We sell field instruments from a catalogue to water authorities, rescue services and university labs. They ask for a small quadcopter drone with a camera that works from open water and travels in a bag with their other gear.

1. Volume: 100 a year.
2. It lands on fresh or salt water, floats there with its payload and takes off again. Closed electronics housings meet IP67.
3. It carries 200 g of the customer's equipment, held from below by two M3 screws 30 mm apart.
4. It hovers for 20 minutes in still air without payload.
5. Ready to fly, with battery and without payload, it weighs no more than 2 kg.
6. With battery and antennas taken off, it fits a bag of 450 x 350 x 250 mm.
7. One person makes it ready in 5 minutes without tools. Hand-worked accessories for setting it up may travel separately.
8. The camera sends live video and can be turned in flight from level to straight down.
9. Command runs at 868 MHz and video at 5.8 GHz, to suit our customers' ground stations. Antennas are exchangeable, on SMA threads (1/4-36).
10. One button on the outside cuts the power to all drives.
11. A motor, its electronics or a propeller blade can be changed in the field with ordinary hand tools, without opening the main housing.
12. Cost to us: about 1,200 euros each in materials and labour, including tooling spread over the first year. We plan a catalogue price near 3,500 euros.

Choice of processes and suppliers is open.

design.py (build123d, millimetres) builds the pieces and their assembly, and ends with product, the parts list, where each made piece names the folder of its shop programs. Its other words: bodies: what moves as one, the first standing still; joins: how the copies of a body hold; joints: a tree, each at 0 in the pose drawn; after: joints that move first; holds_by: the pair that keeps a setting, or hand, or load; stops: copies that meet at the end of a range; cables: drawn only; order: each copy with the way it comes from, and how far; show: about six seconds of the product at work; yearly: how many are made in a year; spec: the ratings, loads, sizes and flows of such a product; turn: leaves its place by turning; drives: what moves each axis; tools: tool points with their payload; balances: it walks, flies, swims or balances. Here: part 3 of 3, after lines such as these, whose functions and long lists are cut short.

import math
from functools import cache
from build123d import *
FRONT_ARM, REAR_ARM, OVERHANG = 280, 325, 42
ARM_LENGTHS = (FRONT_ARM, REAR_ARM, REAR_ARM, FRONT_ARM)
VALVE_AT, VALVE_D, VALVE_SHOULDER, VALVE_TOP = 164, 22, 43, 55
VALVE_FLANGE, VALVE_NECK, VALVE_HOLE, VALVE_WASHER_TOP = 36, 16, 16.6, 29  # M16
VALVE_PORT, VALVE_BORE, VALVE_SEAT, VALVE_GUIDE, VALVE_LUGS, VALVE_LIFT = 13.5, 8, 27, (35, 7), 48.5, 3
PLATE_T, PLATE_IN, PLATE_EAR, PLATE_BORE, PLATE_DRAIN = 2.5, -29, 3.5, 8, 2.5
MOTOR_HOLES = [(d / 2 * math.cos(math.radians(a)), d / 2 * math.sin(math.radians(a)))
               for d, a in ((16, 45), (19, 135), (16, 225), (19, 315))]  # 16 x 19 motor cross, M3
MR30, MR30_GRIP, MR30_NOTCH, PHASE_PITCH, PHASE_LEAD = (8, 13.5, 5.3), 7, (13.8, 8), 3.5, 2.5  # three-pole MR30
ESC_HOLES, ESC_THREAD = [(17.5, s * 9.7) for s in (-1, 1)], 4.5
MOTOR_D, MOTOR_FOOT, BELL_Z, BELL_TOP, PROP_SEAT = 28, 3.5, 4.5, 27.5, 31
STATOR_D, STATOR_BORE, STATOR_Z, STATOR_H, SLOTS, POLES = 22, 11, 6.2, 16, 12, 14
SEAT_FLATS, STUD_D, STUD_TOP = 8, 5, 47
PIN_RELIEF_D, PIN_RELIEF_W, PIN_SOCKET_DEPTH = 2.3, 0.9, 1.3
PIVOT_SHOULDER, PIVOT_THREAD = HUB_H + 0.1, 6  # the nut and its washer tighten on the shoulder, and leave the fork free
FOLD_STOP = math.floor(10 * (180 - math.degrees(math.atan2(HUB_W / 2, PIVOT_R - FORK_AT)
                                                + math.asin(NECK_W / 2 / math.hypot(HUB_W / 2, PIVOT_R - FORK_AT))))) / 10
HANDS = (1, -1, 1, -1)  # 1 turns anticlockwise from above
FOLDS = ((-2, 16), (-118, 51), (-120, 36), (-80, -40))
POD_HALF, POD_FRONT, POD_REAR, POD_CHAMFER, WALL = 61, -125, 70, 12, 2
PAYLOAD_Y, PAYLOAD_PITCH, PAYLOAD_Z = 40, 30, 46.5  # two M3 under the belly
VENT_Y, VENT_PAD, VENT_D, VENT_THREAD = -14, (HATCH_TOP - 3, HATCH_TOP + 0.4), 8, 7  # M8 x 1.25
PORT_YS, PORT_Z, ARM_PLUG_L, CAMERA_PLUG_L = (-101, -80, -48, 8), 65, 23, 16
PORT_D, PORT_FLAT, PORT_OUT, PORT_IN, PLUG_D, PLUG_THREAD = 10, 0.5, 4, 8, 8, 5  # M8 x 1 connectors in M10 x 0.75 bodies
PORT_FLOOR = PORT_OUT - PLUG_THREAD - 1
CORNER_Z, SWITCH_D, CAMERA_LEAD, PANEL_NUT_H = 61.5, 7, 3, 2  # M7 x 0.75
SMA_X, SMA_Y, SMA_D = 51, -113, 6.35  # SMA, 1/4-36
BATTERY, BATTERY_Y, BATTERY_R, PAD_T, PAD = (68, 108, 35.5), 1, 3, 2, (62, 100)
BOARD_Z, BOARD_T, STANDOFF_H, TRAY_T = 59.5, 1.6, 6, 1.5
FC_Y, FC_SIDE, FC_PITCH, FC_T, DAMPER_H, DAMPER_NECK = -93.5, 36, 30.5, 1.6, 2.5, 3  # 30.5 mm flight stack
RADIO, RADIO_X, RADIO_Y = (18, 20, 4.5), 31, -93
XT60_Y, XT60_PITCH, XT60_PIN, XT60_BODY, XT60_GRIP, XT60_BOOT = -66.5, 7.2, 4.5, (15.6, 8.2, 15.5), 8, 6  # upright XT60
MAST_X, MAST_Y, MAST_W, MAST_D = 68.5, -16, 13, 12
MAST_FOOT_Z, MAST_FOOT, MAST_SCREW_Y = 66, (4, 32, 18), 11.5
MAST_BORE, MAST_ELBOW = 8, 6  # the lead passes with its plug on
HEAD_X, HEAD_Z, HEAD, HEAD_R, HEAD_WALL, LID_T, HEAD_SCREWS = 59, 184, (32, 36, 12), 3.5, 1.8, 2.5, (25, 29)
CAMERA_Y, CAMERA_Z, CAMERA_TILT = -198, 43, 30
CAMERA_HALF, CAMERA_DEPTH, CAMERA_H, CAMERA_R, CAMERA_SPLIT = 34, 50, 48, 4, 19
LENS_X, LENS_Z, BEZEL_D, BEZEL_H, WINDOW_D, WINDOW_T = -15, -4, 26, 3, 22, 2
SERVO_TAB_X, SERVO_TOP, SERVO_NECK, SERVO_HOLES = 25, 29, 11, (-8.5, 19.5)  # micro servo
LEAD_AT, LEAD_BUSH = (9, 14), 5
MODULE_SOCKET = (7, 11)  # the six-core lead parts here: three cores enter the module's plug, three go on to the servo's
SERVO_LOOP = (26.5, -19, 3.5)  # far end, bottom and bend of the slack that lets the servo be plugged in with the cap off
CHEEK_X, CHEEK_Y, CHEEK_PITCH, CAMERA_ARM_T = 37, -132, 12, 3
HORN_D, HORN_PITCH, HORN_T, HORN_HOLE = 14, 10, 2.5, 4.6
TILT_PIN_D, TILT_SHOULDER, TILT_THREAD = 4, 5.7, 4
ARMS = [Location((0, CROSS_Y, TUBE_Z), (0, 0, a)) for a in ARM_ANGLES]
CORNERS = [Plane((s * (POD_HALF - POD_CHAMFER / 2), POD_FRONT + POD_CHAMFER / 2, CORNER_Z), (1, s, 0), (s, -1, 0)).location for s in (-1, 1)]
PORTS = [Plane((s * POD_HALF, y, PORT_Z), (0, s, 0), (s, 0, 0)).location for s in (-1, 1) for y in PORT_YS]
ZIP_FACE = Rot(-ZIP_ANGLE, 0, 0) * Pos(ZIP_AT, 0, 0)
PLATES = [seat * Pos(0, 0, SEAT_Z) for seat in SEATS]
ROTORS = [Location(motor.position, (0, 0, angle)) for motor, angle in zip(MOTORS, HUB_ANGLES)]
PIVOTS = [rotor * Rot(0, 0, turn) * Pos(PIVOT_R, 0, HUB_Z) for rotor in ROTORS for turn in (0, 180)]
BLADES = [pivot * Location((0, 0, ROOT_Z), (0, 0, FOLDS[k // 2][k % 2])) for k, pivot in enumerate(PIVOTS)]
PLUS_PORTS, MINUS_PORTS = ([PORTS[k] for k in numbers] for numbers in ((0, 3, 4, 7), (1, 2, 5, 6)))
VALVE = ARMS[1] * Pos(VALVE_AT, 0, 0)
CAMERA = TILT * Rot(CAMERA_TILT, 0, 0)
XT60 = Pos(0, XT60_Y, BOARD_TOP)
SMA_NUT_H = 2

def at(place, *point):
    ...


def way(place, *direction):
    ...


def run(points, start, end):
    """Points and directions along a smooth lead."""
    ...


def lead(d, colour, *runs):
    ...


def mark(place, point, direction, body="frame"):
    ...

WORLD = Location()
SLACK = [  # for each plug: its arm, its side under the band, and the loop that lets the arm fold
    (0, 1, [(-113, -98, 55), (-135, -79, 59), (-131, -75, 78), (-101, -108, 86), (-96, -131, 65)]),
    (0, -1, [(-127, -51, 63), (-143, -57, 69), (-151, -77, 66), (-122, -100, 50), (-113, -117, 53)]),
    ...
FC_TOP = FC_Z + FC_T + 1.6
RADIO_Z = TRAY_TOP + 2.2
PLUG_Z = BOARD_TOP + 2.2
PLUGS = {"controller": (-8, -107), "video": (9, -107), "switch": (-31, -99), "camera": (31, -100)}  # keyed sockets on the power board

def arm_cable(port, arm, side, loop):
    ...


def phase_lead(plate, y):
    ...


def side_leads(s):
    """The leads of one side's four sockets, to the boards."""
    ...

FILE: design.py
def pod_leads():
    top, face, out, bend = XT60_BODY[2] + XT60_GRIP + XT60_BOOT / 2, BATTERY_Y - BATTERY[1] / 2 - XT60_Y, 15, 10.5
    leads = [lead(3.5, colour, *(mark(XT60, (s * x, y, top - z), (s * u, v, w)) for x, y, z, (u, v, w) in (
        (XT60_BODY[0] / 2, 0, 0, (1, 0, 0)), (out, 0, 0, (1, 0, 0)), (out + bend, 0, bend, (0, 0, -1)),
        (out + bend, bend, 2 * bend, (0, 1, 0)), (out + bend, face, 2 * bend, (0, 1, 0)))))
        for s, colour in ((-1, "black"), (1, "red"))]
    (fx, fy), (vx, vy), (sx, sy), (cx, cy) = PLUGS.values()
    leads.append(lead(1, "black", run([(fx, fy - 2, PLUG_Z), (fx, -117.5, 68.5), (fx, FC_Y - FC_SIDE / 2, FC_TOP - 0.4)], (0, -1, 0), (0, 1, 0))))
    leads.append(lead(1, "black", run([(vx, vy - 2, PLUG_Z), (vx + 6, -116, 65), (RADIO_X - 5, -115, 70), (RADIO_X, RADIO_Y - RADIO[1] / 2, RADIO_Z)], (0, -1, 0), (0, 1, 0))))
    leads += [lead(1, "red", run([at(CORNERS[0], k * 1.5, 0, -16), (sx - 2, sy - k * 0.6, PLUG_Z)], (1, 1, 0.5), (1, 0.2, 0))) for k in (-1, 1)]
    # The mast's lead passes under the battery's, so that the battery lifts out with its plug
    leads.append(lead(2, "black", *(mark(WORLD, (MAST_X, MAST_Y, z), (0, 0, -1)) for z in (HEAD_Z + HEAD_WALL, MAST_FOOT_Z + MAST_ELBOW)),
                      mark(WORLD, (MAST_X - MAST_ELBOW, MAST_Y, MAST_FOOT_Z), (-1, 0, 0)),
                      run([(POD_HALF - 3 * WALL, MAST_Y, MAST_FOOT_Z), (41, -28, 67), (41, -50, 66), (33, -56, 64), (20, -57, 64), (12, -62, 71), (10.5, FC_Y + FC_SIDE / 2, FC_TOP)],
                          (-1, 0, 0), (0, -1, 0))))
    leads.append(lead(CAMERA_LEAD, "dark grey", mark(WORLD, (cx + 2, cy, PLUG_Z), (1, -0.4, 0)), mark(CORNERS[1], (0, 0, -PORT_IN), (0, 0, 1))))
    leads.append(lead(CAMERA_LEAD, "dark grey", mark(CORNERS[1], (0, 0, PORT_FLOOR), (0, 0, 1)),
                      run([at(CORNERS[1], 0, 0, PORT_OUT + CAMERA_PLUG_L), (78, -174, 68), (71, -191, 65), (58, -197, 63)], way(CORNERS[1], 0, 0, 1), (-1, -0.2, 0.1)),
                      mark(CAMERA, (CAMERA_HALF + 4, *LEAD_AT), (-1, 0, 0), "camera"), mark(CAMERA, (CAMERA_HALF - 5, *LEAD_AT), (-1, 0, 0), "camera"),
                      mark(CAMERA, (LENS_X + 12.5, *MODULE_SOCKET), (-1, 0, 0), "camera")))
    module, servo, (far, low, r) = LENS_X + 12.5, SERVO_TOP - 22, SERVO_LOOP
    fork = MODULE_SOCKET[1] - CAMERA_LEAD / 2
    loop = [(module, fork, 1, 0), (module + r, fork - r, 0, -1), (module + r, low + r, 0, -1), (module + 2 * r, low, 1, 0), (far - r, low, 1, 0), (far, low + r, 0, 1),
            (far - r, low + 2 * r, -1, 0), (servo, low + 2 * r, -1, 0), (servo - r, low + 3 * r, 0, 1), (servo - r, -r, 0, 1), (servo, 0, 1, 0)]
    leads += [lead(1, colour, *(mark(CAMERA, (x, MODULE_SOCKET[0] + 1.2 * (k - 1), z), (u, 0, w), "camera") for x, z, u, w in loop))
              for k, colour in enumerate(("brown", "red", "orange"))]
    return leads

# Order of assembly

def copies(name, *numbers):
    return [f"{name}-{n}" for n in numbers]


def span(name, first, count):
    return copies(name, *range(first, first + count))


def put(names, direction=(0, 0, 1), travel=40, **more):
    return {"put": [names] if isinstance(names, str) else names, "from": [round(v, 5) for v in direction], "travel": travel, **more}


def group(name, first, steps, direction=(0, 0, 1), travel=60):
    return [{"group": name, "steps": [{"put": [first]}, *steps]}, put("@" + name, direction, travel)]


def threaded(names):
    return [{"put": [name], "in_place": "threaded"} for name in names]


BELOW = (0, 0, -1)
SLEEVES = ("Front sleeve-1", "Valve sleeve-1", "Rear sleeve-1", "Front sleeve-2")
BLADE_COPIES = [f"Blade {'CCW' if HANDS[n] > 0 else 'CW'}-{n // 2 * 2 + k + 1}" for n in range(4) for k in range(2)]


def motor_fixed(n):
    return [f"Motor {part}-{n + 1}" for part in ("base", "stator", "winding")] + span("Motor bearing outer ring", 2 * n + 1, 2)


def motor_turning(n):
    return [f"Motor {part}-{n + 1}" for part in ("bell", "magnets", "shaft", "clip")] + span("Motor bearing inner ring", 2 * n + 1, 2)


def frame_steps():  # the welded bladder, with its valve, is fed empty through the zip of the sewn sleeves; here the sleeves go over it
    steps = [{"put": ["Lower bladder-1"]}, put("Upper bladder-1"), put(["Valve body-1", "Valve poppet-1"])]
    for n, arm in enumerate(ARMS):
        steps += [{"put": [SLEEVES[n]], "along": "Upper bladder-1"} if n == 1 else put(SLEEVES[n], way(arm, 1, 0, 0), ARM_LENGTHS[n] + OVERHANG + 10),
                  put(f"End cap-{n + 1}", way(arm, 1, 0, 0))]
    steps += [{"put": ["Mitre tape-1"], "in_place": "wound"}, put("Zip-1", way(ARMS[2] * ZIP_FACE, 0, 0, 1)),
              *(put(span(name, 1, 4)) for name in ("Motor patch", "Patch tab", "Cable band")), put("Valve washer-1"), put("Valve nut-1"), put("Valve cap-1")]
    for n, arm in enumerate(ARMS):  # the cables' plugs pass under the band while the arm is empty
        inward = way(arm, -1, 0, 0)
        controller = group(f"controller {n + 1}", f"Controller case-{n + 1}",
                           [put(f"Speed controller-{n + 1}", BELOW), {"put": [f"Potting-{n + 1}"], "in_place": "poured"}], inward)
        # The saddle takes its inserts on the bench, where their heat cannot reach the bladder
        steps += [*group(f"saddle {n + 1}", f"Saddle-{n + 1}", [put(span("Insert", 4 * n + 26, 4))], way(arm, 1, 0, 0), 120),
                  *group(f"drive {n + 1}", f"Motor plate-{n + 1}", [put(motor_fixed(n) + motor_turning(n)), put(span("Seat screw", 6 * n + 1, 4), BELOW),
                                                                   put(f"Motor plug-{n + 1}", inward), *controller, put(span("Seat screw", 6 * n + 5, 2), BELOW)]),
                  put(span("Plate screw", 4 * n + 1, 4))]
    return steps


def from_inside(name, place, *moves):
    """A socket or switch, lowered into the tub and pushed out through its wall; each move is (inward, up)."""
    return {"put": [name], "path": [[round(v, 3) for v in way(place, 0, up, -inward)] for inward, up in moves]}


def pod_steps():  # every lead inside is plugged in before the deck goes on; flaps and battery strap are sewn round their bars first
    steps = [put(span("Insert", 1, 16)), put(span("Insert", 17, 2), (-1, 0, 0), 10), put(span("Insert", 19, 4), (1, 0, 0), 10), put(span("Insert", 24, 2), BELOW, 10)]
    for n, s in enumerate((-1, 1)):
        steps += [{"put": [f"Antenna socket-{n + 1}"], "path": [[0, 0, -10.5], [-s * 25, 25, 0], [0, 0, 50]]}, put(f"Socket nut-{n + 1}"),
                  from_inside(("Switch-1", "Camera socket-1")[n], CORNERS[n], (28, 0), (0, 3), (9, 0), (0, 40)),
                  put(("Switch nut-1", "Panel nut-9")[n], way(CORNERS[n], 0, 0, 1))]
        for name, ports in (("Plus socket", PLUS_PORTS), ("Minus socket", MINUS_PORTS)):
            steps += [from_inside(f"{name}-{k + 1}", ports[k], (8, 0), (0, 1.8), (20, 0), (0, 40)) for k in (2 * n, 2 * n + 1)]
        steps.append(put(span("Panel nut", 4 * n + 1, 4), (s, 0, 0), 20))
    steps += [put("Switch boot-1", way(CORNERS[0], 0, 0, 1)), {"put": ["Light guide-1"], "path": [[0, 14, 0], [0, 0, 40]]},
              {"group": "power", "steps": [{"put": ["Power board-1"]}, put(["Battery socket-1", *span("Outlet socket", 1, 4)])]},
              {"put": ["@power"], "path": [[0, 10.5, 0], [0, 0, 50]]}, put(span("Standoff", 1, 4)), put(span("Outlet plug", 1, 4)),
              *group("avionics", "Tray-1", [put(span("Damper", 1, 4)), put("Flight controller-1"), put(["Receiver-1", "Video transmitter-1"]), put("Gap pad-1")]),
              put(span("Tray screw", 1, 4)), put("Battery pad-1"),
              *group("mast", "Mast-1", [put("Satellite receiver-1"), put("Head gasket-1"), put("Head lid-1"), put(span("Cover screw", 1, 4)),
                                        put("O-ring-1", (-1, 0, 0), 10)], (1, 0, 0)), put(span("Bracket screw", 5, 2), (1, 0, 0), 20),
              put("Deck seal-1"), {"group": "deck", "steps": [{"put": ["Deck-1"]}, put("Nose cover-1"), put("Heat block-1", BELOW)]},
              {"put": ["@deck"], "path": [[0, 0, 40], [-140, 0, 0]]}, put(span("Deck screw", 1, 8) + span("Nose screw", 1, 4))]
    plugs = [put(span("Plus plug", 2 * n + 1, 2) + span("Minus plug", 2 * n + 1, 2), (s, 0, 0), 20) for n, s in enumerate((-1, 1))]
    return group("pod", "Tub-1", steps, travel=80) + [{"put": [name], "in_place": "tied"} for name in span("Root strap", 1, 4)] + [
        *plugs, put("Battery-1", travel=60), *threaded(["Battery strap-1"]), put("Battery plug-1"),
        *group("hatch", "Hatch-1", [put("Hatch seal-1", BELOW), put("Vent-1"), put("Gland nut-1", BELOW)]), *threaded(span("Hook flap", 1, 2) + span("Loop flap", 1, 2)),
        put(["Whip antenna-1", "Video antenna-1"])]


def camera_steps():  # the O-ring goes in with silicone grease; the horn centres the servo in the cap before the servo's screws are tightened
    right, left, ahead = (1, 0, 0), (-1, 0, 0), way(CAMERA, 0, -1, 0)
    cap = group("camera cap", "Camera cap-1", [put("O-ring-2", left), put(["Servo case-1", "Servo shaft-1"], left), put("Servo horn-1", right), put("Small screw-1", right),
                                               put(span("Mounting screw", 3, 2), left), put("Lead bush-1", right)], right)
    idler = group("idler", "Idler arm-1", [put("Tilt bush-1", right)], left)
    return group("camera", "Camera shell-1", [
        put("Insert-23", left), put("Window-1", ahead), put("Camera module-1", right, 70), put(span("Mounting screw", 1, 2), right, 60), put("Camera gasket-1", right),
        *cap, put(span("Cover screw", 5, 4), right), put("Drive arm-1", right),
        put(span("Small screw", 2, 2), right), *idler, put("Tilt pin-1", left)], (0, -1, 0)) + [
        put(span("Bracket screw", 1, 2), left, 10), put(span("Bracket screw", 3, 2), right, 10), put("Camera plug-1", way(CORNERS[1], 0, 0, 1))]


def propeller_steps(n):
    steps = []
    for k in (2 * n, 2 * n + 1):
        outward = way(PIVOTS[k], 1, 0, 0)
        steps += [put(f"Wave washer-{k + 1}", outward), put(span("Blade washer", 2 * k + 1, 2), outward), put(BLADE_COPIES[k], outward), put(f"Pivot screw-{k + 1}"),
                  put(f"Pivot washer-{k + 1}", BELOW), put(f"Pivot nut-{k + 1}", BELOW)]
    return group(f"propeller {n + 1}", f"Hub-{n + 1}", steps) + [put(f"Propeller nut-{n + 1}")]


# Product

def made(name, material, finish, **more):
    return {name: {"folder": name.lower().replace(" ", "_"), "material": material, "finish": finish, **more}}


def bought(name, what, finish=None, material=None, grams=None, **more):
    given = {"finish": finish, "material": material, "grams": grams}
    return {name: {"bought": what, **{k: v for k, v in given.items() if v is not None}, **more}}


def thread(male, d, pitch, start, end):
    return {"male": male, "d": d, "pitch": pitch, "from": list(start), "to": list(end)}


def axial(male, d, pitch, start, end):
    return [thread(male, d, pitch, (0, 0, start), (0, 0, end))]


MOTOR = "outrunner motor 2216, 800 rpm/V, 14.8 V 220 W, coated, with a collared M5 shaft and two stainless 684 bearings"
SERVO = "waterproof metal-geared micro servo 5 V 0.25 N m"
VALVE_UNIT = "weld-on inflation check valve 2 bar, flanged, push and turn to lock open"
CONNECTORS = {"Plus": "4-pole A-coded, 4 A a pole", "Minus": "5-pole B-coded, 3 A a pole", "Camera": "6-pole, 1.5 A a pole"}
CLOTH_BLACK, WEB_BLACK, SHELL_BLACK, ANODISED = "#262221 fabric", "#1b1919 fabric", "#19191b paint", "black anodised"
ALUMINIUM, STAINLESS, SMA_PITCH = "aluminium 6061-T6", "stainless steel 316", 25.4 / 36
PIECES = [
    *(made(name, "fabric", CLOTH_BLACK) for name in ("Front sleeve", "Rear sleeve", "Valve sleeve", "End cap", "Motor patch", "Patch tab")),
    *(made(name, "fabric", WEB_BLACK) for name in ("Cable band", "Root strap", "Battery strap")),
    *(made(name, "fabric", "#302b2a fabric") for name in ("Hook flap", "Loop flap")),
    *(made(name, "PVC", "#d8d8cc plastic", flexible=True) for name in ("Upper bladder", "Lower bladder")),
    *(made(name, "PA12", SHELL_BLACK) for name in ("Tub", "Deck", "Hatch", "Mast", "Head lid", "Camera shell", "Camera cap")),
    made("Saddle", "PA12", "black plastic"), made("Light guide", "resin", "white plastic"), made("Window", "acrylic", "clear"),
    *(made(name, ALUMINIUM, ANODISED) for name in ("Hub", "Drive arm", "Idler arm", "Motor plate", "Nose cover")), made("Heat block", ALUMINIUM, "aluminium"),
    made("Controller case", ALUMINIUM, ANODISED, threads=[thread(False, 3, 0.5, (x, y, PLATE_T), (x, y, PLATE_T + ESC_THREAD)) for x, y in ESC_HOLES]),
    made("Pivot screw", STAINLESS, "stainless steel", threads=axial(True, 3, 0.5, -PIVOT_SHOULDER - PIN_RELIEF_W, -PIVOT_SHOULDER - PIVOT_THREAD)),
    made("Tilt pin", STAINLESS, "stainless steel", threads=axial(True, 3, 0.5, -TILT_SHOULDER - PIN_RELIEF_W, -TILT_SHOULDER - TILT_THREAD)),
    made("Tilt bush", "acetal (POM)", "black plastic"), made("Tray", "phenolic laminate", "#b9b47a plastic"), made("Power board", "FR4", "green plastic"),
    made("Battery pad", "foam", "dark grey foam"), made("Hatch seal", "foam", "black foam"),
    made("Head gasket", "silicone", "black rubber"), made("Camera gasket", "silicone", "black rubber"),
    *(bought(f"Blade {hand}", f"folding propeller blade 11 x 6 in, {hand}, carbon-filled nylon, 4 mm root, 5 mm bore, of a balanced pair", "#1c1c1e plastic", "PA6-GF30", 4.5)
      for hand in ("CCW", "CW")),
    bought("Zip", "spiral zip No. 5, closed end, 64 mm, locking slider", WEB_BLACK, "fabric", 2),
    bought("Mitre tape", "woven nylon seam tape 20 mm, 0.45 m", CLOTH_BLACK, "fabric", 3),
    bought("Valve body", VALVE_UNIT, "white plastic", "PVC", 6, threads=axial(True, VALVE_NECK, 2, VALVE_WASHER_TOP, VALVE_TOP)),
    bought("Valve washer", "saddle washer for an M16 valve on a 52 mm tube", "white plastic", "PVC", 0.8),
    bought("Valve nut", "valve collar nut M16", "white plastic", "PP", 1.8, threads=axial(False, VALVE_NECK, 2, 0, VALVE_SHOULDER - VALVE_WASHER_TOP)),
    bought("Valve poppet", VALVE_UNIT, "white plastic", "silicone", 0.4),
    bought("Valve cap", "valve dust cap M16", "white plastic", "PP", 3, threads=axial(False, VALVE_NECK, 2, 0, VALVE_TOP - VALVE_SHOULDER)),
    bought("Motor base", MOTOR, "aluminium", ALUMINIUM, 7, threads=[thread(False, 3, 0.5, (x, y, 0), (x, y, MOTOR_FOOT)) for x, y in MOTOR_HOLES]),
    bought("Motor stator", MOTOR, "steel", "electrical steel M270-35A", 17), bought("Motor winding", MOTOR, "copper", "copper", 9),
    bought("Motor bell", MOTOR, ANODISED, ALUMINIUM, 11), bought("Motor magnets", MOTOR, "nickel", "steel", 9),
    bought("Motor shaft", MOTOR, "stainless steel", "stainless steel 420", 5, threads=axial(True, STUD_D, 0.8, PROP_SEAT, STUD_TOP)),
    bought("Motor clip", MOTOR, "stainless steel", STAINLESS, 0.1),
    bought("Motor bearing outer ring", MOTOR, "stainless steel", "stainless steel 420", 0.7),
    bought("Motor bearing inner ring", MOTOR, "stainless steel", "stainless steel 420", 0.3),
    bought("Speed controller", "brushless speed controller 30 A 14.8 V, DShot, with MR30 socket", "blue plastic", "FR4", 7),
    bought("Motor plug", "MR30 three-pole plug 15 A", "black plastic", "PA6", 1.2),
    bought("Potting", "heat-conducting potting resin", "black plastic", "resin", 5),
    bought("Propeller nut", "self-locking dome nut with nylon insert, DIN 986 M5", "blackened steel", STAINLESS, threads=axial(False, STUD_D, 0.8, 0, 8)),
    bought("Pivot nut", "ISO10511 M3", "blackened steel", STAINLESS),
    bought("Wave washer", "single-wave spring washer 5.3 x 9 x 0.15, 0.9 high, 13 N/mm", "stainless steel", "stainless spring steel 301", 0.05, flexible=True),
    bought("Blade washer", "NYLON M5"), bought("Insert", "INSERT M3x4"), bought("O-ring", "ORING 11x1.5", "black rubber", "rubber EPDM"),
    *(bought(name, size, finish, STAINLESS) for name, size, finish in (
        ("Seat screw", "ISO10642 M3x6", "stainless steel"), ("Deck screw", "ISO10642 M3x8", "blackened steel"), ("Bracket screw", "ISO7380 M3x8", "blackened steel"),
        ("Nose screw", "ISO7380 M3x8", "blackened steel"), ("Plate screw", "ISO7380 M3x6", "blackened steel"), ("Pivot washer", "ISO7089 M3", "blackened steel"),
        ("Tray screw", "ISO7380 M3x5", "stainless steel"), ("Small screw", "ISO7045 M2x5", "stainless steel"),
        ("Cover screw", "TAPPING 2.2x9.5", "blackened steel"), ("Mounting screw", "TAPPING 2.2x6.5", "stainless steel"))),
    *(bought(f"{name} socket", f"rear-mounted panel socket M8 IP67 with O-ring and leads, {poles}", "nickel", "brass C360", 2.6,
             threads=axial(True, PORT_D, 0.75, -WALL, PORT_OUT) + axial(False, PLUG_D, 1, PORT_OUT, PORT_FLOOR)) for name, poles in CONNECTORS.items()),
    *(bought(f"{name} plug", f"plug M8 IP67 moulded on its cable, {poles}", "black plastic", "TPU", 3, threads=axial(True, PLUG_D, 1, 0, -PLUG_THREAD))
      for name, poles in CONNECTORS.items()),
    bought("Panel nut", "panel nut M10x0.75", "nickel", "brass C360", 0.8, threads=axial(False, PORT_D, 0.75, 0, PANEL_NUT_H)),
    bought("Gland nut", "gland locknut M8", "black plastic", "PA6", 0.2, threads=axial(False, VENT_D, 1.25, 0, 3)),
    bought("Switch", "rear-mounted latching push switch M7 30 V 0.5 A, IP67, with panel seal", "nickel", "brass C360", 4, threads=axial(True, SWITCH_D, 0.75, -WALL, PORT_OUT)),
    bought("Switch boot", "push switch boot", "#b3202e rubber", "silicone", 0.4),
    bought("Switch nut", "panel nut M7x0.75", "nickel", "brass C360", 0.5, threads=axial(False, SWITCH_D, 0.75, 0, PANEL_NUT_H)),
    bought("Vent", "waterproof PTFE membrane vent M8x1.25 with O-ring", "black plastic", "PA6", 1.5, threads=axial(True, VENT_D, 1.25, 0, -VENT_THREAD)),
    bought("Antenna socket", "sealed SMA bulkhead socket with O-ring, right angle", "gold", "brass C360", 3.5, threads=axial(True, SMA_D, SMA_PITCH, 0, 10)),
    bought("Socket nut", "SMA panel nut 1/4-36", "gold", "brass C360", 0.4, threads=axial(False, SMA_D, SMA_PITCH, 0, SMA_NUT_H)),
    bought("Whip antenna", "whip antenna 868 MHz, SMA", "black plastic", "TPE", 11, threads=axial(False, SMA_D, SMA_PITCH, 0, 5)),
    bought("Video antenna", "circularly polarised antenna 5.8 GHz, SMA", "white plastic", "ABS", 14, threads=axial(False, SMA_D, SMA_PITCH, 0, 5)),
    bought("Deck seal", "endless ring of closed-cell silicone sponge cord 167 x 2.4, 0.1 to 0.17 MPa at 40% squeeze", "#b5482f foam", "foam", 1.2),
    bought("Gap pad", "thermal gap pad 16 x 10 x 2, 3 W/mK", "grey rubber", "silicone", 0.9),
    bought("Lead bush", "rubber cable grommet 5 x 3", "black rubber", "rubber EPDM", 0.1),
    bought("Battery", "lithium polymer battery 4S 14.8 V 6000 mAh 20 C with protection board and thermistor", "#2c4f8f plastic", None, 540),
    bought("Battery socket", "XT60 upright board connector 60 A", "yellow plastic", "PA6", 4), bought("Battery plug", "XT60 plug 60 A with side-entry cap", "yellow plastic", "PA6", 4.5),
    bought("Outlet socket", "XT30 upright board connector 15 A", "yellow plastic", "PA6", 0.9), bought("Outlet plug", "XT30 plug 15 A with side-entry cap", "yellow plastic", "PA6", 1.1),
    bought("Standoff", "hexagon spacer M3x6, male and female", "aluminium", ALUMINIUM, 0.4,
           threads=axial(True, 3, 0.5, 0, -STANDOFF_H) + axial(False, 3, 0.5, STANDOFF_H, STANDOFF_H - 4.5)),
    bought("Damper", "push-in vibration damper 3 mm", "#2a7fc0 rubber", "silicone", 0.1),
    bought("Flight controller", "flight controller 5 V 1.5 W with gyroscopes, accelerometers and barometer", "#8c1f24 plastic", "FR4", 9),
    bought("Receiver", "command radio receiver 868 MHz 5 V 0.5 W", "dark grey plastic", "FR4", 3),
    bought("Video transmitter", "video transmitter 5.8 GHz 12 V 1.5 W", "nickel", "FR4", 4),
    bought("Satellite receiver", "GNSS receiver with patch antenna and compass 5 V 0.2 W", "#c9b08a plastic", "FR4", 9),
    bought("Camera module", "video camera module 12 V 1 W with M12 lens and side bracket", "black plastic", "ABS", 22),
    bought("Servo case", SERVO, "#25304f plastic", "PA6", 12),
    bought("Servo shaft", SERVO, "brass", "brass C360", 1, threads=axial(False, 2, 0.4, CHEEK_X - 1 - SERVO_TOP, CHEEK_X - 6 - SERVO_TOP)),
    bought("Servo horn", "round servo horn 14 mm", ANODISED, ALUMINIUM, 1,
           threads=[thread(False, 2, 0.4, (s * HORN_PITCH / 2, 0, 0), (s * HORN_PITCH / 2, 0, HORN_T)) for s in (-1, 1)])]

BLADE_NAMES = [f"blade {n + 1}{k}" for n in range(4) for k in "ab"]
BLADE_FOLDS = [fold for pair in FOLDS for fold in pair]
OPENED = {name: -fold for name, fold in zip(BLADE_NAMES, BLADE_FOLDS)}
SPIN = lambda turns: {f"rotor {n + 1}": HANDS[n] * 360 * turns for n in range(4)}

product = {
    "name": "Inflatable-arm amphibious quadcopter",
    "yearly": 100,
    "pieces": {name: piece for entry in PIECES for name, piece in entry.items()},
    "bodies": {
        "frame": ["Tub-1"],
        **{f"rotor {n + 1}": motor_turning(n) + [f"Hub-{n + 1}", f"Propeller nut-{n + 1}"] + span("Blade washer", 4 * n + 1, 4)
           + [copy for name in ("Pivot screw", "Pivot washer", "Pivot nut", "Wave washer") for copy in span(name, 2 * n + 1, 2)] for n in range(4)},
        **{name: [copy] for name, copy in zip(BLADE_NAMES, BLADE_COPIES)},
        "camera": ["Camera shell-1", "Camera cap-1", "Camera gasket-1", "Window-1", "Camera module-1", "Servo case-1", "O-ring-2", "Lead bush-1", "Insert-23",
                   "Tilt pin-1", *span("Cover screw", 5, 4), *span("Mounting screw", 1, 4)],
        "poppet": ["Valve poppet-1"]},
    # Seat, plate, horn, bracket and tray screws, standoffs and the tilt pin go in with a thread-locker that a hand tool undoes
    "joins": [
        ["Upper bladder-1", "Lower bladder-1", "weld"], ["Valve body-1", "Upper bladder-1", "weld"],
        *(["Mitre tape-1", name, "sew"] for name in SLEEVES), ["Zip-1", "Rear sleeve-1", "sew"],
        *([f"{name}-{n + 1}", SLEEVES[n], "sew"] for n in range(4) for name in ("End cap", "Motor patch", "Patch tab", "Cable band", "Root strap")),
        *([f"Root strap-{n + 1}", "Tub-1", "tie"] for n in range(4)),
        *([f"Potting-{n + 1}", f"{name}-{n + 1}", "glue"] for n in range(4) for name in ("Controller case", "Speed controller")),
        *([f"Motor plug-{n + 1}", f"Speed controller-{n + 1}", "press"] for n in range(4)),
        # The inserts are knurled, and melted in
        *([name, "Tub-1", "press"] for name in span("Insert", 1, 22) + span("Insert", 24, 2)), ["Insert-23", "Camera shell-1", "press"],
        *([name, f"Saddle-{n + 1}", "press"] for n in range(4) for name in span("Insert", 4 * n + 26, 4)),
        *([f"{flap} flap-{n}", "Deck-1", "sew"] for flap in ("Hook", "Loop") for n in (1, 2)),  # each is sewn to itself round its bar
        ["Battery strap-1", "Tub-1", "tie"], ["Battery strap-1", "Battery-1", "tie"], ["Battery pad-1", "Tub-1", "glue"],
        ["Battery socket-1", "Power board-1", "solder"], ["Battery plug-1", "Battery socket-1", "press"],
        *([f"Outlet socket-{n + 1}", "Power board-1", "solder"] for n in range(4)), *([f"Outlet plug-{n + 1}", f"Outlet socket-{n + 1}", "press"] for n in range(4)),
        ["Nose cover-1", "Deck-1", "glue"], ["Heat block-1", "Nose cover-1", "glue"], ["Hatch seal-1", "Hatch-1", "glue"],
        ["Gap pad-1", "Video transmitter-1", "glue"],  # by its own tack
        *([name, board, "snap"] for name in span("Damper", 1, 4) for board in ("Tray-1", "Flight controller-1")),
        ["Receiver-1", "Tray-1", "glue"], ["Video transmitter-1", "Tray-1", "glue"], ["Satellite receiver-1", "Mast-1", "glue"],  # tape that peels off
        ["Light guide-1", "Tub-1", "glue"], ["Window-1", "Camera shell-1", "glue"], ["Lead bush-1", "Camera cap-1", "glue"],
        ["Switch boot-1", "Switch-1", "snap"], ["Tilt bush-1", "Idler arm-1", "press"]],
    "joints": [
        *({"name": f"rotor {n + 1}", "type": "hinge", "on": "frame", "moves": f"rotor {n + 1}", "at": at(ROTORS[n], 0, 0, STATOR_Z + STATOR_H / 2), "axis": [0, 0, 1]}
          for n in range(4)),
        *({"name": name, "type": "hinge", "on": f"rotor {k // 2 + 1}", "moves": name, "at": at(BLADES[k], 0, 0, 0), "axis": [0, 0, 1],
           "range": [-FOLD_STOP - BLADE_FOLDS[k], FOLD_STOP - BLADE_FOLDS[k]], "holds_by": [f"Blade washer-{2 * k + 1}", BLADE_COPIES[k]],
           "after": {BLADE_NAMES[k ^ 1]: -BLADE_FOLDS[k ^ 1]}} for k, name in enumerate(BLADE_NAMES)),
        {"name": "tilt", "type": "hinge", "on": "frame", "moves": "camera", "at": [0, CAMERA_Y, CAMERA_Z], "axis": [1, 0, 0], "range": [-CAMERA_TILT, 90 - CAMERA_TILT]},  # level to plumb
        {"name": "valve", "type": "turn-slide", "on": "frame", "moves": "poppet", "at": at(VALVE, 0, 0, VALVE_SEAT), "axis": [0, 0, -1],
         "range": {"slide": [0, VALVE_LIFT], "turn": [0, 90]}, "holds_by": "load"}],
    "stops": [
        *({"joint": name, "at": s * FOLD_STOP - BLADE_FOLDS[k], "between": [BLADE_COPIES[k], f"Hub-{k // 2 + 1}"]} for k, name in enumerate(BLADE_NAMES) for s in (-1, 1)),
        *({"joint": "valve.slide", "at": lift, "between": ["Valve poppet-1", "Valve body-1"]} for lift in (0, VALVE_LIFT))],
    "drives": [
        *({"joint": f"rotor {n + 1}", "by": [f"Motor stator-{n + 1}", f"Motor magnets-{n + 1}"], "rated": 0.12, "peak": 0.18, "speed": 7500 * 6} for n in range(4)),
        {"joint": "tilt", "by": ["Servo case-1", "Servo shaft-1"], "rated": 0.08, "peak": 0.25, "speed": 400}],
    "tools": [{"on": "Tub-1", "at": [0, PAYLOAD_Y, PAYLOAD_Z], "payload_kg": 0.2}],
    "balances": True,
    # Thrust: 4.8 N a rotor in hover (5,200 rpm, 0.075 N m) and 10 N at the controllers' limit (7,500 rpm, 0.16 N m). The tubes wrinkle at 3.1 N m and carry 1.8.
    # Rails: 14.8 V, 15 A in hover and 46 A at full thrust, from the battery through the XT60, the power board's two 30 A fuses, its main switch (two transistors)
    #   and its two shunts. Three converters, each behind a 2 A fuse of its own: 5 V 0.5 A for the avionics, 12 V 0.3 A for video and lamps, 5 V 1 A for the servo alone.
    # Each motor: three phase leads (15 A peak) and an MR30 plug to its own 30 A controller, which takes 14.8 V (3.7 A in hover, 11.5 A peak) from an XT30 on the board.
    #   One white arm cable carries the plus on three cores and DShot from the flight controller on a fourth; the other carries the minus on five.
    #   There are no brakes or encoders; the controllers commutate by back EMF.
    # Stop: the red switch drives the main transistors' gates and cuts every rail; the controllers also stop when their signal is lost.
    # Flight controller (gyroscopes, accelerometers, barometer): 5 V, battery voltage and current, and the servo's signal by a flat lead from the power board.
    #   Command receiver, satellite receiver and compass: 5 V and data from the flight controller, the latter two through the mast.
    # Camera (12 V, video) and tilt servo (5 V, pulse): the dark six-core lead from the corner socket, each supply behind a resettable fuse and with a return of its own.
    #   No two signal sockets on the power board are alike: the switch has two poles, the transmitter three, the flight controller five, the camera six.
    # Video transmitter: 12 V and video by a flat lead. Antennas: coaxial leads.
    "cables": [*(arm_cable(port, *slack) for port, slack in zip(PORTS, SLACK)),
               *(phase_lead(plate, k * PHASE_PITCH) for plate in PLATES for k in (-1, 0, 1)), *side_leads(-1), *side_leads(1), *pod_leads()],
    "order": [*frame_steps(), *pod_steps(), *camera_steps(), *(step for n in range(4) for step in propeller_steps(n))],
    "show": [{"move": OPENED, "seconds": 1}, {"move": {**SPIN(2), "tilt": -CAMERA_TILT}, "seconds": 1.5},
             {"move": {**SPIN(7), "tilt": 90 - CAMERA_TILT}, "seconds": 2, "steady": True}, {"move": {**SPIN(10), "tilt": 0}, "seconds": 1.5}],
    "spec": {"grams": 1850,
             "volts": 14.8, "watts": 204, "run_hours": 0.33, "ip": 67,  # at 1.85 kg; at 1.95 kg, with cables and spines, 221 W and 0.32 hours
             "loads": [{"on": f"Hub-{n + 1}", "newtons": 10, "way": [0, 0, 1]} for n in range(4)],
             "flows": [{"of": "air", "bar": 1.2, "in": at(VALVE, 2.8, 0, VALVE_TOP - 2), "out": at(VALVE, 0, 0, 0),
                        "open": {"valve.slide": VALVE_LIFT}, "shut": {"valve.slide": 0}, "bore": 2}]},
}
